We run driving-technology labs for technical colleges, and build and maintain the equipment ourselves. We need a small four-wheeled electric chassis on which students try out autonomous driving. It takes its driving, steering and braking commands over a CAN bus or from a hand-held radio, and software written for road cars should carry over to it.

Students bolt on their own computers, sensors and ballast, often one package at a time. On a level floor it must not tip with one package or two, whether pulling away, braking or turning. It works in workshops and yards at 0 to 35 °C, among dust, splashes and door sills. Anyone beside it must be able to stop it without relying on software, and touching an obstacle must stop it too. Our technicians change the battery and electronics on site with hand tools.

It is a middle-priced product. Our shop and its suppliers cover machining, casting, sheet and tube work, moulding, printing, welding, woodwork, coating and circuit boards.

| Need | Target or limit |
|---|---|
| Yearly volume | 50 |
| Payload | 300 kg as two packages of 150 kg, centre up to 100 mm above the mounting face |
| Mounting face per package | at least 300 × 200 mm |
| Supply and drive power | 48 V, 1.5 kW |
| Speed | at least 5 km/h |
| Slope, fully laden | climb and hold 10° |
| Length; width, wheels straight | at most 1500; 850 mm |
| Mounting height, unladen | at most 550 mm |
| Turning radius at outer front tyre | at most 1.8 m |
| Ground clearance, standing laden | at least 80 mm |
| Mass without payload | at most 170 kg |
| Driving per charge, level | at least 4 h |
| Emergency stop from full speed | within 1.5 m |
| Supply for packages | 24 V and 12 V, 15 A each |

---

## A tall load on a short wheelbase

I start from a 135 kg budget. The pieces add up to about 153 kg, an estimate to be weighed; the sums below take 152, and so 452 kg laden, which is within 1%. The bare vehicle's centre is estimated at 285 mm ahead of the rear axle and 300 mm up.

- **Slope:** 452 × 9.81 × sin 10° = 770 N, plus about 66 N of rolling drag. On a 210 mm tyre radius that is 176 N·m.
- **Turning:** laden, the centre lies about 0.5 m up. With half a track of 0.31 m and a path of 1.2 m radius, it tips at √(9.81 × 1.2 × 0.31 / 0.5) = 2.7 m/s, or 9.7 km/h. The slope caps the speed lower: 1500 W × 0.94 / 836 N = 1.7 m/s, or about 6 km/h.
- **Pulling away:** the rear plate's middle stands 174 mm ahead of the axle. With only the rear package aboard, the joint centre lies about 230 mm ahead of the axle and 450 mm up, and the nose lifts at 302 × 9.81 × 230 / 450 = 1514 N. With the plate 170 mm further back, the centre would lie at 145 mm and the nose would lift at 955 N: hardly more than the motor's pull, and less than the brakes'.

## Layout

| Choice | Taken | Rejected | Why it loses |
|---|---|---|---|
| Steering | steered front wheels | skid steering | scrubbing round takes 0.7 × 4430 N × 0.33 m = 1020 N·m; 950 N of pull at 0.315 m gives 300. Car software would not carry over |
| Drive | one motor and a differential axle | two hub motors | each must hold 90 N·m at 75 rpm, with its own controller and fail-safe brake |
| Battery | between the axles | behind the rear axle | moving 20 kg back by 466 mm shifts the centre 31 mm; the nose then lifts at about 1310 N, which leaves the brakes' 1300 N no margin |

The wheelbase is 660 mm, with tracks of 620 mm in front and 630 behind. Scooter wheels with 120/70-10 tyres are rated at 212 kg; standing on the level, the worst carries 117 kg.

## A frame around the battery

Two 40 × 30 × 2 mm top rails carry the payload. Posts join them to a lower frame, and the battery slides sideways into the bay between. Each rail carries half of the rear package. Even if it all bore on the plate's rearmost screws, 128 mm behind the post, 736 N × 0.128 m on 2.4 cm³ is about 39 MPa.

Each payload plate measures 360 × 240 × 6 mm and spans 320 mm. With 150 kg at its middle, the section through seven holes sees about 100 MPa, well inside the 240 MPa at which 6061-T6 yields.

## Rear axle that rolls but does not steer

The 1.5 kW motor gives 4.8 N·m at 3000 rpm. Gears of 6:1 and 6.64:1 make 39.8:1, so the axle gets about 180 N·m after losses, at 75 rpm and 5.9 km/h. The current limit holds the pull to 950 N.

The wheel's middle stands 117.5 mm outboard of its bearing. 1066 N × 0.1175 m on a 25 mm shaft gives 82 MPa. A threefold shock makes 246 MPa, against about 750 MPa of yield in tempered 42CrMo4.

Two trailing arms hang on rubber bushes 320 mm apart. A 7 mm void above and below each core allows up to 2.5° of roll (160 × sin 2.5° = 7 mm). A lateral rod at the same height takes the side force.

## Front wheels that stay true over bumps

Equal wishbones, 167 mm from pivot to ball, guide each wheel. The tie rods are 168 mm between balls, so a bump hardly steers. That needs inner joints near the vehicle's middle, so a drag bar carries them from the rack's ends.

The rack moves 50 mm each way and turns the inner wheel 34° and the outer 26°. With a tyre 0.12 m wide and 0.034 m of scrub, turning a laden wheel at standstill takes about 0.7 × 1151 N × √(0.12²/8 + 0.034²) m = 44 N·m. At full lock the levers are 51 and 111 mm, so 1650 N at the rack gives 1650 / (1/0.051 + 1/0.111) = 58 N·m at each kingpin.

## Stopping without the processor

A safety relay reads two stop buttons, one on each side and in series on both channels, and a contact edge on each bumper. It opens two contactors in series and drops the motor's spring-applied brake. That brake holds 6 × 39.8 = 239 N·m, or 1137 N at the tyres, against 770 N on the slope. Hydraulic discs on all four wheels do the normal braking, and a relief valve limits them to about 1300 N.

The bumper bars and their edges span 750 mm, as wide as the tyres. 500 N at a bar's end, 0.279 m outboard of its arm, puts about 172 MPa on the tube's 0.81 cm³. The hole for the edge's lead, 0.24 m from the end, leaves 0.63 cm³ and sees about 191 MPa, still below the 235 MPa at which S235 yields.

## Made fifty times a year

Fifty a year pays for drilling jigs and weld fixtures, not for moulds or dies.

| Pieces | Material | Process and what it asks |
|---|---|---|
| Frame tubes, bumper bars and arms | S235 | sawn and welded; mostly square cuts |
| Tabs, lead strap, shelves, bearers, swing clevises, skid plate, guard | S235 | laser cut, some folded |
| Wishbones, swing frame, other clevises, lateral rod's arm and post, bumper feet | S355 | sawn, turned or laser cut; wishbone pivots sized after welding |
| Knuckles | 6061-T6 | milled from a block |
| Hubs | C45 | turned; rear ones broached |
| Steering arms, drag bar | S355 | 10 mm plate, laser cut, jig drilled |
| Tie and lateral rods | C45 | bar, tapped right- and left-hand |
| Deck, fascias, tail panel, bay sheets, doors, electrical box | DC01 | laser cut, folded where needed; relieved corners |
| Payload plates | 6061-T6 | laser cut, edges milled |
| Deck rails | 6063-T6 | stock extrusion, sawn and drilled |
| Grille, rail caps | PA12 | powder printed; louvres need no mould |
| Strip and labels; number plate | acrylic; aluminium 5052-H32 | laser cut |
| Control board | FR4 | board line |

Axle, motor, rack, servo, dampers, brakes, battery and switches are bought.

## Cables past moving parts

The 48 V leads to the electrical box leave the bay through a grommet and pass between the left rear spring and tyre. Bare and unheld, they would lie about 8 mm from the spring, and a chafed lead can start a fire. So an abrasion sleeve covers them there, and a clip on a strap from the frame holds it: with the axle fully rolled, about 5 mm stay free to the spring and 9 mm to the tyre. Leads to the axle hang in loops. Brake hoses arch in front, for slack at full lock.

## Building and servicing

The welded frame gets its nuts and clips first, then rack, front corners, steering drive, brake unit and rear axle. Battery, bumpers and deck follow, then electrical box, tail panel and wheels.

The battery leaves through the right door, and the fuses sit behind the left one. With the tail panel off, plugs undone and four screws out, the electrical box draws out rearward.

## Check against the brief

| Target | Verdict |
|---|---|
| 50 a year | met by the processes chosen |
| 300 kg payload | to be tested; the sections worked above carry it |
| Mounting face | met: 360 × 240 mm each |
| 48 V, 1.5 kW | met |
| 5 km/h | met: 5.9 |
| 10° slope | to be tested; the brake's torque is enough to hold, if both rear tyres grip: nose down, 770 N on about 1520 N of rear load takes a friction of 0.51. Climbing has 2% in hand, which about 9 kg of added parts would use up; the current limit's 950 N would still climb, but how long the motor bears that has to be worked out |
| Length, width | met as drawn: 1358 and 754 mm; to be checked with the flank edges and scanners, which have 50 mm a side beyond the tyres and 71 mm at each end |
| Mounting height | met: 500 mm |
| Turning radius | met: about 1.64 m, from 660 / sin 26° + 130 mm out to the tyre's edge |
| Laden clearance | met as drawn: 115 mm less 21 mm of spring travel at the nose = 94, and a few mm less as the tyres flatten; this takes front springs of 120 N/mm, as 90 N/mm would leave about 86 mm before the tyres flatten; to be tested |
| Mass | to be weighed: about 153 kg by estimate, above my own budget, which leaves 17 kg for the flank edges and scanners |
| 4 h driving | to be tested; 1920 Wh × 0.8 / 300 W suggests 5 h with nothing drawn by the packages, but under 2 h at their full 540 W. 4 h leave them 84 W: the buyer must say what they draw, or the battery must grow |
| Stop in 1.5 m | to be tested; on the parking brake alone the rear tyres slide first: at a friction of 0.7 they pull about 970 N with both packages and 500 N with only the front one, which with 0.2 s of delay takes about 0.95 and 1.15 m |
| 24 V and 12 V | met: 15 A each, fused |
| No tipping on the level | turning met by estimate; pulling away and braking to be tested. Forward, with only the front package, the discs' 1300 N stay below the 302 × 9.81 × 233 / 450 = 1534 N that lift the tail |
| Stop by hand, without software | met: a button sits on each side, since a tall package can block the reach across |
| Stop on touching an obstacle | missed on the flanks and near the floor: the contact edges span the full 750 mm at each end, where 464 mm would leave the tyres uncovered, but the flanks have none. They need edges too, which turn with the front wheels and come off at the doors; their mounts have to be worked out. The end edges begin 203 mm up in front and 217 mm behind, so a foot passes under them to the tyres: they must reach lower |
| Commands by CAN or radio | to be tested; both are wired in |
| Battery and electronics changed on site | met by the layout; reach to the plugs and to the screws under the box to be tried |
| Dust, splashes, 0 to 35 °C | to be tested |
| Door sills | open: on hard tyres, 20 mm from standstill takes 2302 N × 0.47 = 1080 N at the laden front wheels, above the 950 N of pull; the buyer must give the sills' height, and such ones need ramps |
| Price | not costed; to be worked out before release |

Weak spots, open until changed or tested:

- The current limit lies 564 N under the nose-lift estimate, which is untested, so the controller also ramps at 1 m/s². No sensor reads load or tilt; on slopes the load belongs on both plates.
- In reverse with only the rear package, the discs' 1300 N stay below the 1514 N that lift the nose. But if the parking brake drops while they brake, the rear tyres can pull 1137 + 650 = 1787 N. Reverse is therefore held to 2 km/h: the 47 J of motion are less than the 164 J needed to tip over. The rails' slots would let the rear plate be bolted further back, where the nose lifts sooner; as the nuts drop in anywhere, a filler in each slot behind the plate must bar that, and isn't in the model yet.
- Full payload uses about half of the 40 mm of bump travel in front, and 15 mm of it behind.
- The contact edges are 34 mm deep. They cut the drive on touch, but cannot absorb a full-speed collision. A safety laser scanner at each end, rated for outdoor use and wired into the stop circuit, must halt it before it reaches anyone; braking tests have to set its field, and it raises the price.
- All consumers at full load draw 37 + 12 + 7 + 4 + 1 = 61 A through a 60 A fuse. A larger one must be chosen, to suit leads, contacts and battery.
- The two contact edges' signal plugs can be swapped. That misnames the edge touched; the stop still works. They must be keyed differently.

The model that follows has no flank edges, lower end edges, slot fillers or scanners yet. All guard someone from harm, so they hold up its release.

design.py (build123d, millimetres) builds the pieces and their assembly, and ends with product, the parts list, where each made piece names the folder of its shop programs. Its other words: bodies: what moves as one, the first standing still; joins: how the copies of a body hold; joints: a tree, each at 0 in the pose drawn; stops: copies that meet at the end of a range; loops: pins that close a linkage; couples: gears, screws, belts and cables; rolls: how it runs on the floor; springs: their two ends; cables: drawn only; order: each copy with the way it comes from, and how far; show: about six seconds of the product at work; along: threaded on before the wire is fixed; carries: the load of its use; yearly: how many are made in a year; spec: the ratings, loads, sizes and flows of such a product; drives: what moves each axis; tools: tool points with their payload; unit: two parts of one bought reducer or screw. Part 1 of 4:

FILE: design.py
"""Drive-by-wire teaching chassis. x to its right, y forward, z up; the origin lies on the floor under the rear axle."""

import math

from build123d import *


# Wheels
TYRE_R, TYRE_W, TYRE_WALL, SHOULDER_R, MOULD_LINE = 210, 120, 9, 174, 14
TREAD_BLOCKS, TREAD_DEEP, GROOVE_W, GROOVE_L, GROOVE_SKEW, GROOVE_BOW, GROOVE_CROWN = 22, 3, 5, 56, 26, 75, 75
BEAD_R, LIP_R, RIM_W, RIM_BORE = 127, 140, 88, 50  # rim 10 x 3.5
RIM_FACE, RIM_SEAT = 6, 18  # hub face and nut seat, outward of the wheel's middle
STUD_CIRCLE, SPOKE_ANGLE = 100, -8  # wheel flange 4 x M10 on PCD 100
KNURL_D, STUD_L, NUT_CONE = 11, 36, (15, 11.5, 3)  # press-in studs, and the nuts' 60 degree seats: mouth, foot, depth
TRACK, REAR_TRACK, WHEELBASE = 620, 630, 660
DISC_D, DISC_T, DISC_BORE, DISC_CIRCLE = 180, 4, 58, 80
CALIPER_EAR = (89, 40)  # along and across the caliper's radius: a driver passes the disc's rim
CALIPER_SEAT, CALIPER_EAR_T, CALIPER_PLATE, CALIPER_THROAT, BANJO = 14, 8, 14, 64, (86, -37)
HUB_D, HUB_NOSE, SPINDLE_D, JOURNAL_D = 122, 16, 25, 25
SPLINE_D, SPLINE_W = 21, 5  # ISO 14, 6 x 21 x 25
FRONT_DISC, REAR_DISC = -8, -91  # the discs' middles, from the wheel's
AXLE_BEARING_AT, AXLE_BEARING_W = -125, 15  # bearing 6205
AXLE_END, AXLE_CLIP_ROOM = 216, 3  # the axle tube's mouth, and the circlip's room between bearing and seal
SPINDLE_SHOULDER, SPINDLE_THREAD, SPINDLE_END = -14, -49, -82
REAR_HUB_WAIST, REAR_HUB_FLANGE, REAR_HUB_SEAT, DISC_FLANGE_D, DISC_FLANGE_T = 38, 10, -44, 96, 8

# Frame
TUBE, WIDE_TUBE, STAY, TUBE_WALL, TUBE_R = 30, 40, 20, 2, 3
FRAME_LOW, FRAME_TOP, FRAME_X = 115, 472, 160
TAIL_Y, BAY_REAR, BAY_FRONT, NOSE_Y, SPINE_END = -268, 232, 400, 850, 870
FLOOR_Z, UNDER_TOP = FRAME_LOW + TUBE, FRAME_TOP - TUBE
FRAME_IN, FRAME_OUT = FRAME_X - WIDE_TUBE / 2, FRAME_X + WIDE_TUBE / 2
BAY_Y = (BAY_REAR + BAY_FRONT) / 2
TAIL_LOW, SPINE_X, STAY_REAR, STAY_FRONT = 310, 35, TAIL_Y + 5, BAY_REAR - 5
CLEVIS_T, CORE_L, CLEVIS_PLAY, CLEVIS_W, CLEVIS_PIN = 3, 30, 0.5, 26, 23
CLEVIS_GAP = CORE_L + CLEVIS_PLAY  # room for the coat and for fitting; the bolt draws the ears shut on the core
TAB_X, TAB_W, TAB_T, TAB_YS = 190, 24, 6, (-200, 330, 835)
BEARER_W, BEARER_T = 30, 6
RIVET_HEAD, BUSH_D = 0.6, 14
WELD_CHAMFER = 1.5  # bushes and sleeves are welded in it, and dressed flush

# Body
SHEET, PANEL = 1.5, 2
EDGE_BREAK, PLATE_CHAMFER = 0.3, 0.5  # brushed on the sheets that are too long to tumble, and milled on the payload plates
DECK_Z = FRAME_TOP + SHEET
DECK_HALF, DECK_NARROW, DECK_TAIL, DECK_NOSE = 240, 204, -298, 894
DECK_STEP = (398, 422)
DECK_NOTCH = (91, 118)
SKIRT, SKIRT_TAIL, SKIRT_DOOR = 45, 85, 18
FASCIA_Y, FASCIA_LOW, FASCIA_KINK, FASCIA_FOOT, FASCIA_LAP = -306, 389, 442, 164, 24
LAMP_X, LAMP_Z, LAMP_D, LAMP_EYE, LAMP_SCREW = 190, 430, 60, 27, 21
HEAD_LAMP_X, HEAD_LAMP_Z = 110, 449
PANEL_Y = TAIL_Y - RIVET_HEAD
PANEL_LOW, PANEL_TOP, PANEL_SCREW = 314, 468, (FRAME_X, 325)
HOOD_SCREW = (95, FRAME_TOP - TUBE / 2)  # deep under the grille's hood
GRILLE_HALF, GRILLE_WIDE, GRILLE_FOOT, GRILLE_LOW, GRILLE_TOP = 117, 162, 128, 365, 468
GRILLE_DEEP, GRILLE_BULGE, GRILLE_WALL, LOUVRES, LOUVRE_T = 34, 8, 3, 8, 2.5
GRILLE_SCREWS = [(x, z) for x in (-65, 65) for z in (396, 424)]
AIR_WINDOW = (-54, 54, GRILLE_LOW + GRILLE_WALL, FASCIA_KINK - GRILLE_WALL)  # from the louvres to the fan
NUMBER_W, NUMBER_H, NUMBER_T, NUMBER_Z, STRIP_T = 170, 54, 3, 412, 3
WALL_ROOM = 1  # the bay walls slide in between the posts and the floor's edges
DOOR_LOW, DOOR_TOP, DOOR_SCREW_Y, DOOR_SCREW_ZS = 120, 452, 66, (131, 430)
RAIL_W, RAIL_H, RAIL_REAR, RAIL_L = 40, 20, -190, 960
RAIL_SLOT, RAIL_LIP, RAIL_ROOM, RAIL_FLOOR = 8.2, 4.5, 20, 4  # mouth, lip and width of slot 8 of the 40 series
RAIL_VOID, RAIL_VOID_X = (5, 14), 15
RAIL_BOLT_YS, RAIL_ACCESS = (-46, 54, 520, 620), 15
CAP_L, CAP_TOP = 36, 18
PLATE_W, PLATE_L, PLATE_T, PLATE_YS, PLATE_SCREW_YS = 360, 240, 6, (174, 570), (-100, 0, 100)
PLATE_GRID, PLATE_HOLE, PLATE_R = (32, 33, 9, 7), 6, 8
FITTING_X, FITTING_HOLE = 208, 22.3  # IEC 60947-5-1 panel hole 22
STOP_Y, POWER_Y, SOCKET_Y, LEFT_STOP_Y, KEY_Y = -142, -66, 8, -100, -172
FITTINGS = [(FITTING_X, STOP_Y), (FITTING_X, POWER_Y), (FITTING_X, SOCKET_Y), (-FITTING_X, LEFT_STOP_Y), (-FITTING_X, KEY_Y)]
SOCKET_SCREWS = [(x, y) for x in (-12, 12) for y in (-12, 12)]
OUTLET_Y, OUTLET_Z, OUTLET_D = -244, 444, 25  # the payload's socket in the left skirt
LABEL_W, LABEL_L = 48, 14
RADIO_AT, RADIO_TURN, RADIO_TILT = (76, 206), 170, 10

# Bumpers and guard
BUMPER_L, BUMPER_H, BUMPER_T, BUMPER_OUT, EDGE_DEEP = 750, 35, 15, 61, 34  # as wide as the tyres
BUMPER_ARM_X, BUMPER_SLOPE, FOOT_L, FOOT_T = 86, 48, 240, 8
BUMPER_BOLT_XS = (BUMPER_ARM_X - 20, BUMPER_ARM_X + 20)
BUMPER_DROP = FOOT_T + BUMPER_OUT * math.tan(math.radians(BUMPER_SLOPE))
EDGE_SCREW_XS, EDGE_LEAD_X, EDGE_SLEEVE = (-330, -190, 0, 190, 330), -135, 8
CONDUIT_D, CONDUIT_START, CONDUIT_L, CONDUIT_LIFT, CONDUIT_PITCH = 12, 22, 36, 7, 3
GUARD_T, GUARD_Y, GUARD_LOW, GUARD_HALF, GUARD_SHOULDER, GUARD_NECK = 3, -260, 163, 141, 258, (74, 274)
GUARD_TOP, GUARD_FLANGE, GUARD_SCREW = TAIL_LOW - FOOT_T, (56, 25), (30, 6)  # under the bumper's foot
GUARD_SLOT_XS, GUARD_SLOT_W, GUARD_SLOT_RUN, GUARD_SLOT_ZS = (13, 41), 11, 56, (242, 290)
WING_L, WING_H, WING_SWEEP, WING_LEAN, WING_SLOT_AT = 98, 62, 26, 25, (30, 53, 76)

# Front suspension and steering
KINGPIN_X, LOWER_Z, UPPER_Z = 240, 130, 295
LOWER_OUT, LOWER_AHEAD = 20, 10  # the lower ball from the upper: 7 degrees of kingpin inclination, 3.5 of caster, 34 mm of scrub
LOWER_BALL, UPPER_BALL = Vector(KINGPIN_X + LOWER_OUT, WHEELBASE + LOWER_AHEAD, LOWER_Z), Vector(KINGPIN_X, WHEELBASE, UPPER_Z)
PIVOT_X = SPINE_X + TUBE / 2 + CLEVIS_PIN
WISHBONE, SPREAD = KINGPIN_X - PIVOT_X, 85
FRONT_TRAVEL = (-7, 14)  # degrees: 20 mm of droop, 40 of bump
LEG_D, LEG_WALL, LEG_ANGLE, LEG_OFFSET = 22, 2, 28, 3
CUP_D, CUP_BORE, CUP_LIP, CUP_ZS, SOCKET_ZS = 36, 28, 24, (-16, 12), (-12, 8)
CUP_GROOVE = (29.4, 1.3)  # DIN 472, 28 x 1.2
SLEEVE_D, SLEEVE_BORE, SLEEVE_L = 30, 24, 28
GUSSET_AT, GUSSET_L, GUSSET_T = 74, 44, 6
BALL_D, BALL_STAND, STUD_END, JOINT_SHANK, ROD_START, ROD_D, ROD_THREAD = 18, 20, 47, 50, 32, 15, 22
JOINT_BALL, JOINT_STAND, PINCH_D, PINCH_AT, PINCH_THREAD = 20, 22, 16, 10.5, 38
PINCH_SLIT, SLIT_D, SLIT_AT = 3, 63, (14, 10)
UPRIGHT_IN, UPRIGHT_OUT, LUG_TIP, LUG_T, LUG_HALF, SHELF_BACK = 14, 48, -20, 20, 16, -62
LUG_LOW, LUG_TOP = LOWER_Z + JOINT_STAND - TYRE_R, UPPER_Z - JOINT_STAND - TYRE_R
LUGS = [(LOWER_OUT, LOWER_AHEAD, LUG_LOW, 1), (0, 0, LUG_TOP, -1)]  # where each ball stud enters the knuckle, and which way
BOSS_D, BOSS_END, BEARING_D, BEARING_W, BEARING_AT = 66, 59, 52, 37, 19  # wheel bearing 25 x 52 x 37
BEARING_SEAT = BEARING_D - 0.05  # R7
BEARING_WASHER = 8
CLIP_GROOVE = (55, 2.15)  # DIN 472, 52 x 2
ARM_TIP, ARM_T, ARM_SCREWS = (-14, -104), 10, [(4, -28), (4, -51)]
ARM_Z = LUG_TOP + TYRE_R - LUG_T - ARM_T
TIE_Z, TIE_X, TIE_Y, TIE_SPACER = ARM_Z - BALL_STAND, PIVOT_X + ARM_TIP[0], 536, 5
PINION_R, PINION_Y, PINION_BORE, PINION_KEY = 18, 468, 14, 32
RACK_D, RACK_END, RACK_TRAVEL, RACK_Y = 22, 175, 50, PINION_Y + 26  # the rack lies level with the tie rods' balls
GUIDE_D, GUIDE_HALF, BOOT_L, BOOT_FOLDS, BOOT_CUFF = 36, 85, 65, 7, 10
HOUSING_W, HOUSING_YS, HOUSING_H, HOUSING_FOOT, RACK_UP = 90, (-32, 52), 71, 8, 24
HOUSING_Z, DRAG_Z = TIE_Z - RACK_UP, ARM_Z + TIE_SPACER
HOUSING_SCREWS, SERVO_SCREWS = [(x, y) for x in (-68, 68) for y in (-26, -4)], [(x, y) for x in (-36, 36) for y in (-24, 44)]
SHELF_T, SERVO_H, SERVO_PILOT, SENSOR_SCREW = 6, 58, 32, 21
BRAKE_UNIT_Y, BRAKE_UNIT_SCREWS = 815, [(x, y) for x in (-12, 12) for y in (-22, 22)]

# Rear axle
SWING_CLEVIS_T, SWING_CLEVIS_H, SWING_PIN, SWING_CORE_D, SWING_CORE_L = 4, 50, 32, 16, 40
SWING_PIVOT, SWING_GAP = Vector(0, BAY_REAR - TUBE - SWING_PIN, FRAME_LOW + SWING_CLEVIS_H / 2), SWING_CORE_L + CLEVIS_PLAY
REAR_TRAVEL, REAR_ROLL = (-14, 7), 2.5  # degrees: 40 mm of bump, 20 of droop
TRAILING_X, TRAILING_REAR, SWING_TUBE_Y, SWING_WALL, PERCH_BOLT_Y, PERCH_T = FRAME_X, -48, 123, 3, 34, 10
PERCH_Z = SWING_PIVOT.Z + WIDE_TUBE / 2
EYE_D, EYE_BORE, EYE_L, BUSH_VOID = 50, 44, 34, 7
LATERAL_Y, LATERAL_X, POST_D, POST_H, LATERAL_T = 86, 120, 24, 34, 10
LATERAL_Z = SWING_PIVOT.Z  # level with the pivots, so that the axle rolls without steering
LATERAL_SEAT = LATERAL_Z + BALL_STAND
CRUSH_D, CRUSH_BORE = 16, 11
SKID_Z, SKID_REAR, SKID_FRONT, SKID_LIP, SKID_SIDE = 123, -110, 66, 14, 30
CASE_X, CASE_W = -68, 96
GEAR_RS = (6, 36, 8.25, 54.75)  # pitch radii from the motor to the differential: 12 and 72 teeth of module 1, 11 and 73 of module 1.5
CLUSTER_Y, MOTOR_Y = -sum(GEAR_RS[2:]), -sum(GEAR_RS)
PARKING_D, PARKING_L, RELEASE_W, RELEASE_TURN = 103, 44, 12, 30
REAR_CALIPER_ANGLE = 212

# Coil-overs
DAMPER_L, DAMPER_D, DAMPER_TOP, SPRING_D, SPRING_SEATS = 220, 28, 118, 48, (38, 188)
REAR_DAMPER_X, REAR_DAMPER_Y, REAR_LEAN = 185, 170, 43
REAR_TOP = Vector(REAR_DAMPER_X, REAR_DAMPER_Y, UNDER_TOP - CLEVIS_PIN)
REAR_FOOT = REAR_TOP - Vector(0, 0, DAMPER_L).rotate(Axis.X, -REAR_LEAN)
FRONT_FOOT = LOWER_BALL + Vector(-GUSSET_AT, 0, LEG_D / 2 + GUSSET_T + CLEVIS_PIN)
FRONT_TOP = Vector(PIVOT_X, FRONT_FOOT.Y, FRONT_FOOT.Z + math.sqrt(DAMPER_L**2 - (FRONT_FOOT.X - PIVOT_X) ** 2))

# Electrics
BATTERY, BATTERY_PLUG_X = (380, 155, 245), 146
BRACKET_W, BRACKET_FOOT, BRACKET_H, BRACKET_T, BRACKET_DOWN, BRACKET_IN = 100, 32, 42, 3, (20, 36), (14, 28)
BOX_HALF, BOX_REAR, BOX_FRONT, BOX_H, LID_LIP, LID_GAP = 118, -232, 190, 96, 20, 2
LID_HALF = BOX_HALF + SHEET + 0.2  # room on each side for the powder on box and lid
BOX_Z = TAIL_LOW + TUBE
BOX_FLOOR = BOX_Z + SHEET
BOX_SCREW_X, BEARER_YS, LID_SCREW_YS, LID_SCREW_DOWN = 52, (-209, 172), (-190, 70), 11
RECEIVER_X, RECEIVER_Z, GLAND_Z = 90, 395, 365
FAN_W, FAN_BORE, FAN_PITCH, FAN_Z, FAN_T, FILTER_T = 80, 76, 71.5, 388, 25, 8  # fan frame 80 x 80
FAN_SCREWS = [(s * FAN_PITCH / 2, k * FAN_PITCH / 2) for s in (1, -1) for k in (1, -1)]
GROMMET_HOLE, GROMMET_BORE, LOOM_Z, LOOM_X, HOSE_X, POWER_X = 25, 19, 414, 85, 120, -225  # the 48 V leads pass between the left rear spring and tyre
SIDE_PORT_Z, TAIL_PORT_Y, FLOOR_PORT_Y = 396, -170, 136
MOTOR_LEAD_DROP = 130  # under the box: the loops hang clear of the swing tube in full bump
WALL_PORTS = [(POWER_X, SIDE_PORT_Z), *[(x, LOOM_Z) for x in (-HOSE_X, -LOOM_X, LOOM_X, HOSE_X)]]
CONNECTORS, SOCKET_L = {"Power": (32, 19, 66), "Loom": (20, 11, 50)}, 24  # panel thread, bore, and length of the plug
# the box's connectors: kind, seat, and the way they face
PORTS = {"power": ("Power", (-BOX_HALF, 56, SIDE_PORT_Z), (-1, 0, 0)), "payload": ("Loom", (-BOX_HALF, -130, SIDE_PORT_Z), (-1, 0, 0)),
         "left": ("Loom", (-BOX_HALF, TAIL_PORT_Y, SIDE_PORT_Z), (-1, 0, 0)), "right": ("Loom", (BOX_HALF, TAIL_PORT_Y, SIDE_PORT_Z), (1, 0, 0)),
         "front": ("Loom", (BOX_HALF, -83, SIDE_PORT_Z), (1, 0, 0)), "phases": ("Power", (80, FLOOR_PORT_Y, BOX_Z), (0, 0, -1)),
         "sensors": ("Loom", (40, FLOOR_PORT_Y, BOX_Z), (0, 0, -1)), "brake": ("Loom", (-98, FLOOR_PORT_Y, BOX_Z), (0, 0, -1))}
FUSE_X, FUSE_Z, FUSE_H, FUSE_PLATE_T, FUSE_SCREWS = -196, 255, 70, 4, [(x, y) for x in (-70, 70) for y in (-25, 25)]
FUSE_TERMINALS = {"battery plus": (-222, 304), "battery minus": (-222, 328), "key": (-231, 298), "power": (-231, 311), "charge": (-231, 320),
                  "steering": (-222, 342), "brake": (-222, 354)}
BOARD_AT, BOARD_W, BOARD_L, BOARD_T, BOARD_LIFT = (60, -85), 90, 140, 1.6, 10
BOARD_SCREWS = [(x, y) for x in (-39, 39) for y in (-64, 0, 64)]
BOARD_PLUGS = {"supply": (-33, 50), "contactor": (-33, 32), "parking brake": (-33, 14), "drive CAN": (-33, -14), "left lamp": (-33, -32), "rear edge": (-33, -50),
               "front CAN": (33, 50), "head lamps": (33, 32), "front edge": (33, 14), "payload CAN": (33, -14), "stop": (33, -32), "right lamp": (33, -50), "receiver": (0, -62)}
# centre, height of the terminals, and screws from the centre
UNITS = {"Main contactor": ((-54, 88), 56, [(-32, 0), (32, 0)]), "Contactor": ((-54, 24), 56, [(-32, 0), (32, 0)]),
         "Motor controller": ((-58, -100), 42, [(x, y) for x in (-40, 40) for y in (-88, 88)]), "Converter": ((62, 48), 38, [(0, -46), (0, 46)]),
         "Vehicle converter": ((-30, 136), 36, [(-44, 0), (44, 0)]), "Safety relay": ((50, -180), 36, [(-46, 0), (46, 0)])}
UNIT_FOOT, TERMINAL_D, TERMINAL_H = 4, 10, 10
TERMINALS = {"Main contactor": {"in": (-12, 0), "out": (12, 0), "coil": (0, 15), "mirror": (0, -15)},
             "Contactor": {"in": (12, 0), "out": (-12, 0), "coil": (0, -15), "mirror": (0, 15)},
             "Motor controller": {"plus": (-8, 70), "minus": (38, 70), "phases": (36, 42), "CAN": (-8, 42), "sensors": (14, 48)},
             "Converter": {"in": (-32, 29), "payload": (-30, -30)},
             "Vehicle converter": {"in": (-20, 0), "board": (26, 0), "relay": (8, 0)},
             "Safety relay": {"supply": (-33, 10), "contactors": (-21, 10), "rear signal": (-9, 10), "front edge": (3, 10), "front signal": (15, 10), "output": (27, 10),
                              "fan": (-30, -11), "left stop": (-19, -11), "rear edge": (-8, -11), "stop": (14, -11)}}
CLIP_DROP, CLIP_OUT, CLIP_PILOT, HOSE_CLIP_YS, HOSE_Z, BRAKE_LEAD_Z = 16, 5, 3.4, (10, 80), 385, 322
LEAD_STRAP_T, LEAD_CLIP_Y, LEAD_CLIP_DROP, LEAD_CLIP_OUT = 3, 140, 20, 12  # hold the 48 V leads off the left rear spring and tyre
LEAD_SLEEVE_D, LEAD_SLEEVE_BORE, LEAD_SLEEVE_Y, LEAD_SLEEVE_L = 20, 18, 100, 128
POST_CLIP_ZS = (BRAKE_LEAD_Z, HOSE_Z, LOOM_Z)
HOSE_RISE, BANJO_LEAN = 66, 20  # the front hoses arch for slack at full lock, and their banjos lean back from the rim

RIGHT, AHEAD, UP = Vector(1, 0, 0), Vector(0, 1, 0), Vector(0, 0, 1)
CUT = Mode.SUBTRACT


# Features. Each works on the part that is being built.

def outline(points, plane=Plane.XY):
    """A closed sketch through (x, y) or (x, y, corner radius)."""
    points = list(points)
    if sum(a[0] * b[1] - b[0] * a[1] for a, b in zip(points, points[1:] + points[:1])) < 0:
        points.reverse()
    with BuildSketch(plane, mode=Mode.PRIVATE) as sketch:
        Polygon(*[p[:2] for p in points], align=None)
        for x, y, radius in (p for p in points if len(p) == 3):
            fillet(sketch.vertices().sort_by_distance((x, y, 0))[0], radius)
    return sketch.sketch


def both_sides(half):
    """An outline from its right half."""
    return [*half, *[(-x, *rest) for x, *rest in reversed(half)]]


def oblong(x0, x1, y0, y1, radius=0):
    return [(x, y, radius) if radius else (x, y) for x, y in ((x0, y0), (x1, y0), (x1, y1), (x0, y1))]


def prism(points, low, high, plane=Plane.XY, mode=Mode.ADD):
    extrude(outline(points, plane.offset(low)), high - low, dir=plane.z_dir, mode=mode)


def rounds(d, low, high, centres=((0, 0),), plane=Plane.XY, mode=Mode.ADD):
    with BuildSketch(plane.offset(low), mode=Mode.PRIVATE) as sketch:
        with Locations(*centres):
            Circle(d / 2)
    extrude(sketch.sketch, high - low, dir=plane.z_dir, mode=mode)


def holes(d, low, high, centres=((0, 0),), plane=Plane.XY):
    rounds(d, low, high, centres, plane, CUT)


def slots(length, width, angle, low, high, centres, plane=Plane.XY, mode=CUT):
    with BuildSketch(plane.offset(low), mode=Mode.PRIVATE) as sketch:
        with Locations(*centres):
            SlotOverall(length, width, rotation=angle)
    extrude(sketch.sketch, high - low, dir=plane.z_dir, mode=mode)


def hexagon(flats, low, high, mode=Mode.ADD):
    prism(circle_of(6, flats / math.cos(math.pi / 6)), low, high, mode=mode)


def turned(profile, mode=Mode.ADD, plane=Plane.XY):
    """Revolves (radius, z) points about the plane's z."""
    revolve(outline(profile, Plane(plane.origin, plane.x_dir, -plane.y_dir)), Axis(plane.origin, plane.z_dir), mode=mode)


def ring(d, bore, low, high, edge=0.0):
    """A tube along z, with all four edges chamfered by edge."""
    a, b, e = bore / 2, d / 2, edge
    turned([(a + e, low), (b - e, low), (b, low + e), (b, high - e), (b - e, high), (a + e, high), (a, high - e), (a, low + e)] if e else oblong(a, b, low, high))


def tapped_m10(end, way, deep):
    turned([(r, end + way * z) for r, z in ((0, 0), (5, 0), (5, deep), (4.25, deep), (4.25, deep + 5), (0, deep + 7.55))], CUT)


def box_tube(w, h, length, wall=TUBE_WALL, start=0):
    radius = max(TUBE_R, wall + 1)
    prism(oblong(-w / 2, w / 2, -h / 2, h / 2, radius), start, length)
    prism(oblong(wall - w / 2, w / 2 - wall, wall - h / 2, h / 2 - wall, radius - wall), start, length, mode=CUT)


def flange(a, b, t, way, edge, inside=(0, 0)):
    """Folds a flange square up (way 1) or down (-1) from a sheet on z = 0 to t, at a radius of t. Its outer face runs from a to b, and the sheet,
    which lies toward inside, ends 2 t short of it. edge: its height, or its free edge as (along, height) from b back to a. Gives the outer face's plane."""
    a, b, up = Vector(*a), Vector(*b), UP * way
    along, length = (b - a).normalized(), (b - a).length
    out = along.cross(UP) * math.copysign(1, along.cross(UP).dot(a - Vector(*inside)))
    corner = a + UP * (t if way < 0 else 0)
    with BuildSketch(Plane(corner + (up - out) * 2 * t, out, out.cross(up)), mode=Mode.PRIVATE) as bend:
        Circle(2 * t)
        Circle(t, mode=CUT)
        Rectangle(2 * t, 2 * t, align=(Align.MIN, Align.MAX), mode=Mode.INTERSECT)
    extrude(bend.sketch, length, dir=along)
    face = Plane(corner, along, along.cross(up))
    edge = edge if isinstance(edge, list) else [(length, edge, 2), (0, edge, 2)]
    extrude(outline([(0, 2 * t), (length, 2 * t), *edge], face), t, dir=-out)
    return face


def beyond(root, t, angle):
    """The plane in which a sheet goes on after bending down by angle, at a radius of t, from the x axis of root toward its y."""
    normal = root.z_dir.rotate(Axis((0, 0, 0), -root.x_dir), angle)
    return Plane(root.origin + (normal - root.z_dir) * t, root.x_dir, normal)


def fold(root, t, angle, points):
    """A bend and the leg after it. The leg's outline begins with the two ends of the bend."""
    section = outline(oblong(points[0][0], points[1][0], 0, t), Plane(root.origin, root.x_dir, -root.y_dir))
    revolve(section, Axis(root.origin - root.z_dir * t, -root.x_dir), angle)
    prism(points, 0, t, beyond(root, t, angle))


def break_edges(sheet, t, size):
    """Chamfers a sheet's outline, windows and slots on both faces, but for the bend reliefs. A size of 0 leaves them as the laser cuts them."""
    sides = {}
    for face in sheet.faces():
        for edge in face.edges():
            sides.setdefault(edge, []).append(face)
    broad = lambda face: 2 * face.area > t * sum(edge.length for edge in face.edges())
    square = lambda point, pair: abs(pair[0].normal_at(point).dot(pair[-1].normal_at(point))) < 0.1
    if size:
        chamfer([edge for edge, pair in sides.items() if not edge.is_closed and round(edge.length, 1) > 2 * t and any(map(broad, pair)) and square(edge @ 0.5, pair)], size)


def tray(half, rear, front, way, side_h, end_h):
    """A sheet with four flanges whose ends meet in closed corners."""
    t, relief = SHEET, 2
    x, y0, y1, over = half - 2 * t - relief, rear + 2 * t + relief, front - 2 * t - relief, t + relief - 0.1
    wall = lambda length, h: [(length + over, 2 * t), (length + over, h), (-over, h), (-over, 2 * t)]
    prism(oblong(-x - relief, x + relief, y0, y1), 0, t)
    prism(oblong(-x, x, y0 - relief, y1 + relief), 0, t)
    for s, y in ((1, front), (-1, rear)):
        flange((s * half, y0), (s * half, y1), t, way, wall(y1 - y0, side_h))
        flange((-x, y), (x, y), t, way, wall(2 * x, end_h))


def splines(low, high, play, mode):
    with BuildSketch(Plane.XY.offset(low), mode=Mode.PRIVATE) as section:
        with PolarLocations(0, 3, angular_range=180):
            Rectangle(2 * JOURNAL_D, SPLINE_W - play)
        Circle((JOURNAL_D - play) / 2, mode=Mode.INTERSECT)
        Circle((SPLINE_D - play) / 2)
    extrude(section.sketch, high - low, dir=UP, mode=mode)


def polar(radius, angle):
    return radius * math.cos(math.radians(angle)), radius * math.sin(math.radians(angle))


def circle_of(count, d, start=0):
    return [polar(d / 2, start + 360 * k / count) for k in range(count)]


def stroke(foot, top, pivot, axis, travel):
    """How far a damper shortens and lengthens over the travel of its arm."""
    return sorted((pivot + (foot - pivot).rotate(Axis((0, 0, 0), axis), angle) - top).length - DAMPER_L for angle in travel)


FRONT_STROKE = stroke(FRONT_FOOT, FRONT_TOP, LOWER_BALL - RIGHT * WISHBONE, -AHEAD, FRONT_TRAVEL)
REAR_STROKE = stroke(REAR_FOOT, REAR_TOP, SWING_PIVOT, RIGHT, REAR_TRAVEL)
TIE_SPAN = math.hypot(WISHBONE, WHEELBASE + ARM_TIP[1] - TIE_Y)
LEG_SLEEVE = Plane(Vector(WISHBONE, SPREAD).rotate(Axis.Z, -LEG_ANGLE) - AHEAD * LEG_OFFSET, UP, AHEAD.rotate(Axis.Z, -LEG_ANGLE))
BUMPER_ARM_L = BUMPER_OUT / math.cos(math.radians(BUMPER_SLOPE))
BUMPER_DOWN = -AHEAD.rotate(Axis.X, BUMPER_SLOPE)
LEFT_ARM = Plane((-BUMPER_ARM_X, TAIL_Y + TUBE / 2, TAIL_LOW - FOOT_T), -RIGHT, BUMPER_DOWN)
CONDUIT_AT = ((STAY + CONDUIT_D) / 2, -CONDUIT_LIFT)
WING_ROOT = Plane((GUARD_HALF, GUARD_LOW + WING_H), -AHEAD, UP)
WING = [(0, 0), (WING_H, 0), (WING_H, WING_L - 13, 3), (GUARD_T, WING_L), (0, WING_L)]
WING_CREST = [(2 * GUARD_T, 0), (WING_L, 0), (WING_L, 1), (2 * GUARD_T, GUARD_SHOULDER - GUARD_LOW - WING_H - 4)]
AXLE_CLIP_AT = AXLE_BEARING_AT + AXLE_BEARING_W
AXLE_SEAL_AT = AXLE_CLIP_AT + AXLE_CLIP_ROOM
REAR_SEAT, REAR_LUGS = REAR_TRACK / 2 + REAR_DISC - CALIPER_SEAT, Plane.YZ.rotated((REAR_CALIPER_ANGLE, 0, 0))


# Frame

def plain_tube(w, h, length):
    with BuildPart() as tube:
        box_tube(w, h, length)
    return tube.part


def make_top_rail():
    with BuildPart() as rail:
        box_tube(WIDE_TUBE, TUBE, NOSE_Y - TAIL_Y)
        holes(BUSH_D, -TUBE, TUBE, [(0, y - TAIL_Y) for y in RAIL_BOLT_YS], Plane.XZ)
    return rail.part


def make_cross_tube():
    return plain_tube(TUBE, TUBE, 2 * FRAME_IN)


def make_bumper_cross_tube():
    with BuildPart() as tube:
        box_tube(TUBE, TUBE, 2 * FRAME_IN)
        holes(BUSH_D, -TUBE, TUBE, [(0, FRAME_IN + s * x) for x in BUMPER_BOLT_XS for s in (1, -1)], Plane.XZ)
    return tube.part


def make_tail_cross_tube():
    with BuildPart() as tube:
        box_tube(TUBE, TUBE, 2 * FRAME_IN)
        holes(9, -TUBE, 0, [(0, FRAME_IN + s * HOOD_SCREW[0]) for s in (1, -1)], Plane.YZ)
    return tube.part


def make_thread_bush():
    with BuildPart() as bush:
        rounds(BUSH_D, 0, TUBE)
        chamfer(bush.edges().filter_by(GeomType.CIRCLE), WELD_CHAMFER)
        holes(8, 0, TUBE)
    return bush.part


def make_sill():
    return plain_tube(WIDE_TUBE, TUBE, BAY_FRONT - BAY_REAR + 2 * TUBE)


def make_bay_post():
    return plain_tube(WIDE_TUBE, TUBE, UNDER_TOP - FLOOR_Z)


def make_tail_post():
    with BuildPart() as post:
        box_tube(WIDE_TUBE, TUBE, UNDER_TOP - TAIL_LOW)
        holes(9, 0, TUBE, [(0, PANEL_SCREW[1] - TAIL_LOW)], Plane.XZ)
    return post.part


def make_spine():
    return plain_tube(TUBE + LOWER_OUT, TUBE, SPINE_END - BAY_FRONT - TUBE)


def make_front_post():
    with BuildPart() as post:
        box_tube(TUBE, TUBE, UNDER_TOP - FLOOR_Z)
        holes(CLIP_PILOT, 0, TUBE, [(0, z + CLIP_DROP - FLOOR_Z) for z in POST_CLIP_ZS], Plane.YZ)
    return post.part


def make_damper_tie():
    return plain_tube(TUBE, TUBE, 2 * SPREAD - TUBE)


def make_outrigger():
    return plain_tube(WIDE_TUBE, TUBE, TUBE)


def make_lead_strap():
    """About its clip's screw. It hangs from the left outrigger's end, and passes behind the damper's bolt."""
    screw_z, far = SIDE_PORT_Z + LEAD_CLIP_DROP, LEAD_CLIP_Y - REAR_DAMPER_Y - WIDE_TUBE / 2
    low, top = UNDER_TOP - screw_z, FRAME_TOP - 2 - screw_z
    with BuildPart() as strap:
        prism([(10, -8, 3), (10, top), (far, top), (far, low), (-10, low, 4), (-10, -8, 3)], 0, LEAD_STRAP_T)
        holes(5.4, 0, LEAD_STRAP_T)  # clinch nut M4
    return strap.part


def make_side_stay():
    with BuildPart() as stay:
        box_tube(STAY, STAY, STAY_FRONT - STAY_REAR)
        holes(CLIP_PILOT, 0, STAY, [(0, y - STAY_REAR) for y in HOSE_CLIP_YS], Plane.YZ)
    return stay.part


def make_clevis():
    half, out = CLEVIS_W / 2, CLEVIS_GAP / 2 + CLEVIS_T
    with BuildPart() as clevis:
        prism(oblong(-half, half, 2 * CLEVIS_T - out, out - 2 * CLEVIS_T), 0, CLEVIS_T)
        for s in (1, -1):
            flange((-half, s * out), (half, s * out), CLEVIS_T, 1, [(CLEVIS_W, CLEVIS_PIN + 12, 12), (0, CLEVIS_PIN + 12, 12)])
        holes(10.3, -out, out, [(0, CLEVIS_PIN)], Plane.XZ)
    return clevis.part


def make_swing_clevis():
    t, half, out = SWING_CLEVIS_T, SWING_CLEVIS_H / 2, SWING_GAP / 2 + SWING_CLEVIS_T
    with BuildPart() as clevis:
        prism(oblong(-half, half, 2 * t - out, out - 2 * t), 0, t)
        for s in (1, -1):
            flange((-half, s * out), (half, s * out), t, 1, [(half + 13, SWING_PIN + 14, 12), (half - 13, SWING_PIN + 14, 12)])
        holes(10.3, -out, out, [(0, SWING_PIN)], Plane.XZ)
    return clevis.part


def make_deck_tab():
    with BuildPart() as tab:
        prism([(FRAME_OUT - TAB_X, -TAB_W / 2), (9, -TAB_W / 2, 4), (9, TAB_W / 2, 4), (FRAME_OUT - TAB_X, TAB_W / 2)], 0, TAB_T)
        holes(6, 0, TAB_T)
    return tab.part


def make_box_bearer():
    with BuildPart() as bearer:
        prism(oblong(-FRAME_IN, FRAME_IN, -BEARER_W / 2, BEARER_W / 2, 3), 0, BEARER_T)
        holes(6.6, 0, BEARER_T, both_sides([(BOX_SCREW_X, 0)]))
    return bearer.part


def make_steering_shelf():
    with BuildPart() as shelf:
        prism(oblong(-GUIDE_HALF, GUIDE_HALF, BAY_FRONT + 8 - PINION_Y, 8, 4), 0, SHELF_T)
        holes(6, 0, SHELF_T, HOUSING_SCREWS)
    return shelf.part


def make_brake_shelf():
    with BuildPart() as shelf:
        prism(oblong(-SPINE_X - 15, SPINE_X + 15, -34, 34, 5), 0, SHELF_T)
        holes(6.6, 0, SHELF_T, BRAKE_UNIT_SCREWS)
    return shelf.part


def make_lateral_arm():
    with BuildPart() as arm:
        box_tube(WIDE_TUBE, TUBE, BAY_REAR - TUBE - LATERAL_Y, start=-POST_D)
        holes(POST_D, -TUBE, TUBE, plane=Plane.XZ)
    return arm.part


def make_bay_floor(edge=EDGE_BREAK):
    half = (BAY_FRONT - BAY_REAR) / 2 - SHEET - WALL_ROOM
    with BuildPart() as floor:
        prism(oblong(2 * SHEET - DECK_HALF, DECK_HALF - 2 * SHEET, -half, half), 0, SHEET)
        for s in (1, -1):
            flange((s * DECK_HALF, -half), (s * DECK_HALF, half), SHEET, -1, FLOOR_Z + SHEET - DOOR_LOW)
        holes(6.4, -DECK_HALF, DECK_HALF, both_sides([(DOOR_SCREW_Y, DOOR_SCREW_ZS[0] - FLOOR_Z)]), Plane.YZ)
        holes(8.7, 0, SHEET, both_sides([(BATTERY[0] / 2 + BRACKET_DOWN[0], s * BRACKET_DOWN[1]) for s in (1, -1)]))
        break_edges(floor, SHEET, edge)
    return floor.part


def make_bay_wall(edge=EDGE_BREAK):
    """Its y is the height above the floor. Two ears take the doors' upper screws."""
    ear, root = 2 * DOOR_SCREW_ZS[1] - UNDER_TOP, DECK_HALF - 2 * SHEET
    screw = BAY_Y - DOOR_SCREW_Y - BAY_REAR
    with BuildPart() as wall:
        prism(both_sides([(DECK_HALF, FLOOR_Z), (DECK_HALF, ear - 2), (root - 2, ear - 2), (root - 2, ear), (root, ear), (root, UNDER_TOP)]), 0, SHEET)
        for s in (1, -1):
            flange((s * DECK_HALF, ear), (s * DECK_HALF, UNDER_TOP), SHEET, -1, screw + 10)
        holes(6.4, -DECK_HALF, DECK_HALF, [(DOOR_SCREW_ZS[1], SHEET - screw)], Plane.YZ)
        holes(GROMMET_HOLE, 0, SHEET, WALL_PORTS)
        slots(60, 14, 90, 0, SHEET, both_sides([(208, 350)]))
        break_edges(wall, SHEET, edge)
    return wall.part


def make_fuse_plate():
    half = (BAY_FRONT - BAY_REAR) / 2 - SHEET
    with BuildPart() as plate:
        prism(oblong(-half, half, -FUSE_H / 2, FUSE_H / 2, 2), 0, FUSE_PLATE_T)
        holes(4, 0, FUSE_PLATE_T, FUSE_SCREWS)
    return plate.part


# Body

def make_deck(edge=EDGE_BREAK):
    wide, narrow, front = DECK_HALF - 2 * SHEET, DECK_NARROW - 2 * SHEET, DECK_STEP[1] + 3
    door, length, nose = BAY_REAR - DECK_TAIL, DECK_STEP[0] - DECK_TAIL, DECK_NOSE - front
    with BuildPart() as deck:
        prism(both_sides([(DECK_NOTCH[0], TAIL_Y), (DECK_NOTCH[1], DECK_TAIL), (wide, DECK_TAIL), (wide, DECK_STEP[0]), (wide - 1, DECK_STEP[0]),
                          (narrow - 2, DECK_STEP[1]), (narrow - 2, front), (narrow, front), (narrow, DECK_NOSE)]), 0, SHEET)
        for s in (1, -1):
            flange((s * DECK_HALF, DECK_TAIL), (s * DECK_HALF, DECK_STEP[0]), SHEET, -1,
                   [(length, SKIRT_DOOR), (door, SKIRT_DOOR, 3), (door, SKIRT, 2), (92, SKIRT, 90), (48, SKIRT_TAIL, 3), (0, SKIRT_TAIL)])
            flange((s * DECK_NARROW, front), (s * DECK_NARROW, DECK_NOSE), SHEET, -1, [(nose, SKIRT - 20, 5), (nose - 30, SKIRT, 10), (0, SKIRT, 3)])
        holes(6.6, 0, SHEET, both_sides([(TAB_X, y) for y in TAB_YS]))
        holes(9, 0, SHEET, both_sides([(FRAME_X, y) for y in RAIL_BOLT_YS]))
        holes(FITTING_HOLE, 0, SHEET, FITTINGS)
        holes(2.3, 0, SHEET, [(FITTING_X + x, SOCKET_Y + y) for x, y in SOCKET_SCREWS])
        holes(OUTLET_D + 0.3, -DECK_HALF, -wide, [(OUTLET_Y, OUTLET_Z - FRAME_TOP)], Plane.YZ)
        break_edges(deck, SHEET, edge)
    return deck.part


def make_right_fascia():
    """Its y is the height above the floor. Its flanges lap under the deck and inside the skirt."""
    inner, side, top, relief = GRILLE_HALF + 2, DECK_HALF - 3 * SHEET, FRAME_TOP - 2 * SHEET, 2
    with BuildPart() as fascia:
        prism([(inner, top), (inner, FASCIA_KINK), (FASCIA_FOOT, FASCIA_LOW), (side, FASCIA_LOW), (side, top - relief),
               (side - relief, top - relief), (side - relief, top)], 0, SHEET)
        flange((inner, FRAME_TOP), (side - relief, FRAME_TOP), SHEET, -1, FASCIA_LAP)
        flange((DECK_HALF - SHEET, FASCIA_LOW), (DECK_HALF - SHEET, top - relief), SHEET, -1, FASCIA_LAP)
        holes(LAMP_EYE + 0.5, 0, SHEET, [(LAMP_X, LAMP_Z)])
        holes(2.3, 0, SHEET, [(LAMP_X + s * LAMP_SCREW, LAMP_Z) for s in (1, -1)])
    return fascia.part


def make_left_fascia():
    return mirror(make_right_fascia(), Plane.YZ)


def make_nose_fascia(edge=EDGE_BREAK):
    half, top = DECK_NARROW - 2 * SHEET, FRAME_TOP - 2 * SHEET
    with BuildPart() as fascia:
        prism(both_sides([(half - 20, DECK_Z - SKIRT, 5), (half, DECK_Z - SKIRT + 20, 5), (half, top)]), 0, SHEET)
        flange((-half, FRAME_TOP), (half, FRAME_TOP), SHEET, -1, FASCIA_LAP)
        holes(12.5, 0, SHEET, both_sides([(HEAD_LAMP_X, HEAD_LAMP_Z)]))
        break_edges(fascia, SHEET, edge)
    return fascia.part


def make_tail_panel(edge=EDGE_BREAK):
    upper = [(GRILLE_WIDE, FASCIA_LOW - 2), (GRILLE_HALF, FASCIA_KINK), (GRILLE_HALF, PANEL_TOP, 2)]  # passes between the fascias
    with BuildPart() as panel:
        prism(both_sides([(FRAME_OUT, PANEL_LOW, 4), (FRAME_OUT, FASCIA_LOW - 2, 4), *upper]), 0, PANEL)
        holes(6.6, 0, PANEL, both_sides([PANEL_SCREW, HOOD_SCREW]))
        slots(48, 26, 0, 0, PANEL, [(RECEIVER_X + 15, RECEIVER_Z)])  # the radio's window
        prism(oblong(*AIR_WINDOW, 4), 0, PANEL, mode=CUT)
        holes(4.5, 0, PANEL, GRILLE_SCREWS)
        break_edges(panel, PANEL, edge)
    return panel.part


def make_grille():
    """A bowed six-sided frame of louvres under an open hood. Its y is the height above the floor."""
    front, wall = GRILLE_DEEP + GRILLE_BULGE, GRILLE_WALL
    mouth = [(GRILLE_FOOT, GRILLE_LOW), (GRILLE_WIDE, FASCIA_LOW), (GRILLE_HALF, FASCIA_KINK)]
    pitch = (FASCIA_KINK - GRILLE_LOW - wall) / LOUVRES
    bow = (GRILLE_WIDE**2 + GRILLE_BULGE**2) / (2 * GRILLE_BULGE)
    with BuildPart() as grille:
        prism(both_sides([*mouth, (GRILLE_HALF, GRILLE_TOP)]), 0, front + 1)
        rounds(2 * bow, -FRAME_TOP, 0, [(0, front - bow)], Plane.XZ, Mode.INTERSECT)
        prism(oblong(-GRILLE_WIDE, GRILLE_WIDE, FASCIA_KINK, FRAME_TOP), GRILLE_DEEP, front, mode=CUT)
        prism(oblong(wall - GRILLE_HALF, GRILLE_HALF - wall, FASCIA_KINK, GRILLE_TOP - wall), wall, front, mode=CUT)
        with BuildSketch(Plane.XY.offset(wall)) as gaps:
            add(outline(both_sides(mouth)))
            offset(amount=-wall, kind=Kind.INTERSECTION)
            with Locations(*[(0, GRILLE_LOW + wall / 2 + k * pitch) for k in range(1, LOUVRES)]):
                Rectangle(2 * GRILLE_WIDE, LOUVRE_T, mode=CUT)
        extrude(amount=front, mode=CUT)
        with BuildSketch():
            add(gaps.sketch_local)
            add(outline(oblong(*AIR_WINDOW)), mode=Mode.INTERSECT)
        extrude(amount=wall, mode=CUT)
        rounds(14, 0, front + 1, GRILLE_SCREWS)  # they also carry the number plate
        holes(3.3, 0, 14, GRILLE_SCREWS)
        holes(12, 0, wall, both_sides([HOOD_SCREW]))
    return grille.part


def flat_plate(w, h, t, radius):
    with BuildPart() as plate:
        with BuildSketch():
            RectangleRounded(w, h, radius)
        extrude(amount=t)
    return plate.part


def make_gloss_strip():
    return flat_plate(2 * GRILLE_HALF, GRILLE_DEEP + 2, STRIP_T, 2)


def make_number_plate():
    return flat_plate(NUMBER_W, NUMBER_H, NUMBER_T, 3)


def make_label_plate():
    return flat_plate(LABEL_W, LABEL_L, SHEET, 1.5)


def make_door(edge=EDGE_BREAK):
    half = (BAY_FRONT - BAY_REAR) / 2 - SHEET
    with BuildPart() as door:
        prism(oblong(-half, half, DOOR_LOW, DOOR_TOP, 6), 0, PANEL)
        holes(5.5, 0, PANEL, both_sides([(DOOR_SCREW_Y, z) for z in DOOR_SCREW_ZS]))
        break_edges(door, PANEL, edge)
    return door.part


def make_deck_rail():
    under_lip, (w, h) = RAIL_H - RAIL_LIP, RAIL_VOID
    with BuildPart() as rail:
        prism(both_sides([(RAIL_W / 2, 0, 1.5), (RAIL_W / 2, RAIL_H, 1.5), (RAIL_SLOT / 2, RAIL_H, 0.5), (RAIL_SLOT / 2, under_lip, 0.5),
                          (RAIL_ROOM / 2, under_lip, 0.4), (RAIL_ROOM / 2, RAIL_FLOOR, 2)]), 0, RAIL_L)
        for x in (RAIL_VOID_X, -RAIL_VOID_X):
            prism(oblong(x - w / 2, x + w / 2, (RAIL_H - h) / 2, (RAIL_H + h) / 2, 1), 0, RAIL_L, mode=CUT)
        bolts = [(0, y - RAIL_REAR) for y in RAIL_BOLT_YS]
        holes(9, -RAIL_H, 0, bolts, Plane.XZ)
        holes(RAIL_ACCESS, -RAIL_H, -RAIL_H / 2, bolts, Plane.XZ)  # the button heads pass the lips, and lie under the nuts' way
    return rail.part


def make_rail_cap():
    """A wedge that points to -y; two pegs place it in the rail's voids, where it is glued."""
    w, h = RAIL_VOID[0] - 0.5, RAIL_VOID[1] - 0.5
    with BuildPart() as cap:
        prism([(0, 0), (0, RAIL_H + 0.5), (-CAP_TOP, RAIL_H + 0.5, 3), (-CAP_L, 2), (-CAP_L, 0)], -RAIL_W / 2, RAIL_W / 2, Plane.YZ)
        fillet([e for e in cap.edges() if abs(e.center().X) > RAIL_W / 2 - 1 and e.center().Z > 3 and e.center().Y < -1], 1)
        prism(both_sides([(11, 0), (9, 2.5)]), CAP_L - 12, CAP_L, Plane.XZ, CUT)
        prism([(-4, 0), (-4, RAIL_H - 3), (1 - CAP_TOP, RAIL_H - 3), (4 - CAP_L, 0)], 4 - RAIL_W / 2, RAIL_W / 2 - 4, Plane.YZ, CUT)
        for x in (RAIL_VOID_X, -RAIL_VOID_X):
            prism(oblong(x - w / 2, x + w / 2, (RAIL_H - h) / 2, (RAIL_H + h) / 2, 1), -12, 0, Plane.XZ)
        chamfer(cap.edges().group_by(Axis.Y)[-1], 0.6)
    return cap.part


def make_payload_plate(edge=PLATE_CHAMFER):
    with BuildPart() as plate:
        with BuildSketch():
            RectangleRounded(PLATE_W, PLATE_L, PLATE_R)
            with GridLocations(*PLATE_GRID):
                Circle(PLATE_HOLE / 2, mode=CUT)
        extrude(amount=PLATE_T)
        if edge:
            chamfer(plate.faces().filter_by(Plane.XY).edges(), edge)
        with Locations(*both_sides([(FRAME_X, y, PLATE_T) for y in PLATE_SCREW_YS])):
            CounterSinkHole(3.3, 6.8, counter_sink_angle=90)  # ISO 10642 M6
    return plate.part


# Bumpers and guard

def make_bumper_bar():
    with BuildPart() as bar:
        box_tube(BUMPER_H, BUMPER_T, BUMPER_L / 2, start=-BUMPER_L / 2)
        holes(5.5, 0, BUMPER_T, [(0, x) for x in EDGE_SCREW_XS], Plane.XZ)
        holes(11, -BUMPER_T, 0, [(0, x) for x in EDGE_SCREW_XS], Plane.XZ)  # the heads pass the back wall
        holes(EDGE_SLEEVE, -BUMPER_T, BUMPER_T, [(0, EDGE_LEAD_X)], Plane.XZ)
    return bar.part


def make_bumper_arm():
    """Mitred to lie under the foot and against the bar."""
    top, low = STAY * math.tan(math.radians(90 - BUMPER_SLOPE)), STAY * math.tan(math.radians(BUMPER_SLOPE))
    with BuildPart() as arm:
        box_tube(STAY, STAY, BUMPER_ARM_L + STAY, start=-STAY)
        prism([(-STAY, -top), (STAY, top), (STAY, BUMPER_ARM_L - low), (-STAY, BUMPER_ARM_L + low)], -STAY, STAY, Plane.XZ, Mode.INTERSECT)
    return arm.part


def make_bumper_foot():
    with BuildPart() as foot:
        prism(oblong(-FOOT_L / 2, FOOT_L / 2, -TUBE / 2, TUBE / 2, 4), 0, FOOT_T)
        holes(9, 0, FOOT_T, both_sides([(x, 0) for x in BUMPER_BOLT_XS]))
        holes(6, 0, FOOT_T, both_sides([GUARD_SCREW]))
        holes(8, 0, FOOT_T, both_sides([(BUMPER_ARM_X, 0)]))  # vents of the arms
    return foot.part


def make_motor_guard(edge=EDGE_BREAK):
    """An upright slotted plate behind the motor, with two swept wings. Its y is the height above the floor."""
    t, (neck, neck_z), (half, deep), (low, top) = GUARD_T, GUARD_NECK, GUARD_FLANGE, GUARD_SLOT_ZS
    root, wing = GUARD_TOP - 2 * t, beyond(WING_ROOT, t, WING_SWEEP)
    with BuildPart() as guard:
        prism([(0, GUARD_LOW), (GUARD_HALF, GUARD_LOW), (GUARD_HALF, GUARD_SHOULDER), (neck, neck_z, 4), (neck - 4, top + 2, 3), (half, top + 4), (half, root), (0, root)], 0, t)
        for x in GUARD_SLOT_XS:
            prism([(x, top), (x + GUARD_SLOT_W, top), (x + GUARD_SLOT_W + GUARD_SLOT_RUN, low), (x + GUARD_SLOT_RUN, low)], 0, t, mode=CUT)
        prism([(68, 219), (74, 219), (98, 184), (88, 184)], 0, t, mode=CUT)  # its lower end lies behind the bumper
        fold(WING_ROOT, t, WING_SWEEP, WING)
        slots(32, 12, -8, 0, t, [(WING_H / 2, v) for v in WING_SLOT_AT], wing)
        fold(Plane(wing.origin, wing.y_dir, wing.z_dir), t, WING_LEAN, WING_CREST)
        mirror(about=Plane.YZ)
        flange((-half, GUARD_TOP), (half, GUARD_TOP), t, -1, deep)
        holes(6.6, -GUARD_TOP, t - GUARD_TOP, both_sides([(GUARD_SCREW[0], GUARD_Y - TAIL_Y - TUBE / 2 - GUARD_SCREW[1])]), Plane.XZ)
        break_edges(guard, t, edge)
    return guard.part


# Front suspension and steering

def make_wishbone_leg():
    """Along x from the cup, notched at both ends."""
    with BuildPart() as leg:
        rounds(LEG_D, 0, LEG_SLEEVE.origin.X, plane=Plane.YZ)
        holes(LEG_D - 2 * LEG_WALL, 0, LEG_SLEEVE.origin.X, plane=Plane.YZ)
        holes(CUP_D, -LEG_D, LEG_D, [(0, -LEG_OFFSET)])
        holes(SLEEVE_D, -2 * LEG_D, 2 * LEG_D, plane=LEG_SLEEVE)
    return leg.part

def make_joint_cup():
    with BuildPart() as cup:
        ring(CUP_D, CUP_LIP, *CUP_ZS, 0.5)
        holes(CUP_BORE, CUP_ZS[0], SOCKET_ZS[1])
        chamfer(cup.edges().filter_by(GeomType.CIRCLE).group_by(Axis.Z)[0].sort_by(SortBy.RADIUS)[0], 0.5)
        holes(CUP_GROOVE[0], SOCKET_ZS[0] - CUP_GROOVE[1], SOCKET_ZS[0])
    return cup.part


def make_pivot_sleeve():
    with BuildPart() as sleeve:
        ring(SLEEVE_D, SLEEVE_BORE, -SLEEVE_L / 2, SLEEVE_L / 2, 0.5)
    return sleeve.part


def make_gusset():
    ends = (GUSSET_AT - GUSSET_L / 2, GUSSET_AT + GUSSET_L / 2)
    with BuildPart() as gusset:
        prism(both_sides([(y * math.tan(math.radians(LEG_ANGLE)) + LEG_OFFSET + 4, y, 3) for y in ends]), 0, GUSSET_T)
    return gusset.part


def caliper_ears(root):
    """The outline of a caliper's two lugs, which grow out of the points root."""
    x, y = CALIPER_EAR
    ear = [(x + 10, y + 10, 9), (x + 10, y - 10, 8), (CALIPER_THROAT, y - 10, 10)]
    return [*root, *ear, *[(u, -v, r) for u, v, r in reversed(ear)]]


def make_right_knuckle():
    """About the point of the wheel's axis (x) under the upper ball. Each lug is slit, and pinched shut by a screw that lies in its stud's groove."""
    low, top, waist, (ear_y, ear_z) = LUG_LOW, LUG_TOP, BOSS_D / 2 + 2, CALIPER_EAR
    toe = LOWER_AHEAD + LUG_HALF
    heel = toe - PINCH_THREAD + 3
    with BuildPart() as knuckle:
        prism([(heel, low), (toe, low), (toe, low + LUG_T + 3, 10), (waist, -18, 20), (waist, 20, 20), (LUG_HALF, top), (SHELF_BACK, top),
               (SHELF_BACK, top - LUG_T - ARM_T), (-waist, 8, 20), (-waist, -20, 20)], UPRIGHT_IN, UPRIGHT_OUT, Plane.YZ)
        prism(oblong(heel, toe, low, low + LUG_T), LOWER_OUT + LUG_TIP, UPRIGHT_IN, Plane.YZ)
        prism(oblong(SHELF_BACK, LUG_HALF, top - LUG_T, top), LUG_TIP, UPRIGHT_IN, Plane.YZ)
        prism(caliper_ears([(toe, low), (0, low), (0, top), (LUG_HALF, top)]), UPRIGHT_OUT - CALIPER_PLATE, UPRIGHT_OUT, Plane.YZ)
        rounds(BOSS_D, UPRIGHT_OUT, BOSS_END, plane=Plane.YZ)
        holes(BEARING_D - 6, UPRIGHT_IN, BOSS_END, plane=Plane.YZ)
        holes(BEARING_SEAT, UPRIGHT_IN, BEARING_AT + BEARING_W, plane=Plane.YZ)
        chamfer(knuckle.edges().filter_by(GeomType.CIRCLE).filter_by(lambda e: abs(e.radius - BEARING_SEAT / 2) < 0.01).sort_by(Axis.X)[0], 0.5)
        holes(CLIP_GROOVE[0], BEARING_AT - CLIP_GROOVE[1], BEARING_AT, plane=Plane.YZ)
        holes(8, 0, BOSS_END, [(ear_y, ear_z), (ear_y, -ear_z)], Plane.YZ)
        holes(8, top - LUG_T, top, ARM_SCREWS)
        for x, y, z, way in LUGS:
            r, screw = PINCH_D / 2, Plane((x - PINCH_AT, y + LUG_HALF, z + way * LUG_T / 2), z_dir=-AHEAD)
            turned([(0, 0), (r + 0.5, 0), (r, 0.5), (r, LUG_T + 1), (0, LUG_T + 5.7)], CUT, Plane((x, y, z), z_dir=UP * way))
            turned([(0, 0), (4.25, 0), (4.25, LUG_HALF), (4, LUG_HALF), (4, PINCH_THREAD), (3.4, PINCH_THREAD), (3.4, PINCH_THREAD + 3), (0, PINCH_THREAD + 5)], CUT, screw)
            holes(SLIT_D, -y - PINCH_SLIT / 2, PINCH_SLIT / 2 - y, [(x - SLIT_AT[0], z - way * SLIT_AT[1])], Plane.XZ)
    return knuckle.part


def make_left_knuckle():
    return mirror(make_right_knuckle(), Plane.YZ)


def make_steering_arm():
    """Its straight edge bears on the knuckle's upright."""
    x, y = ARM_TIP
    with BuildPart() as arm:
        prism([(UPRIGHT_IN, -LUG_HALF, 2), (LUG_TIP, -LUG_HALF, 4), (LUG_TIP, SHELF_BACK + 6, 20), (x - 17, y - 8, 13), (x + 9, y - 19, 13), (UPRIGHT_IN, SHELF_BACK, 20)], 0, ARM_T)
        holes(10.2, 0, ARM_T, [ARM_TIP])
        holes(8.5, 0, ARM_T, ARM_SCREWS)
    return arm.part


def make_front_hub():
    """A flange with a live spindle; z runs outward from the wheel's middle."""
    r, back, pilot, seat = HUB_D / 2, FRONT_DISC + DISC_T / 2, RIM_BORE / 2 - 0.05, DISC_BORE / 2 - 0.05
    journal = JOURNAL_D / 2 + 0.005  # k5
    with BuildPart() as hub:
        turned([(0, SPINDLE_END), (6.5, SPINDLE_END), (8, SPINDLE_END + 1.5), (8, SPINDLE_THREAD - 4), (6.5, SPINDLE_THREAD - 4), (6.5, SPINDLE_THREAD),
                (journal - 0.5, SPINDLE_THREAD), (journal, SPINDLE_THREAD + 0.5), (journal, SPINDLE_SHOULDER), (18, SPINDLE_SHOULDER), (18, back - DISC_T),
                (seat - 0.5, back - DISC_T), (seat, back - DISC_T + 0.5), (seat, back), (r - 1, back), (r, back + 1), (r, RIM_FACE - 1), (r - 1, RIM_FACE),
                (pilot, RIM_FACE), (pilot, HUB_NOSE - 1), (pilot - 1, HUB_NOSE), (0, HUB_NOSE)])
        holes(KNURL_D, back, RIM_FACE, circle_of(4, STUD_CIRCLE, 45))
        holes(6, back, RIM_FACE, circle_of(4, DISC_CIRCLE))
    return hub.part
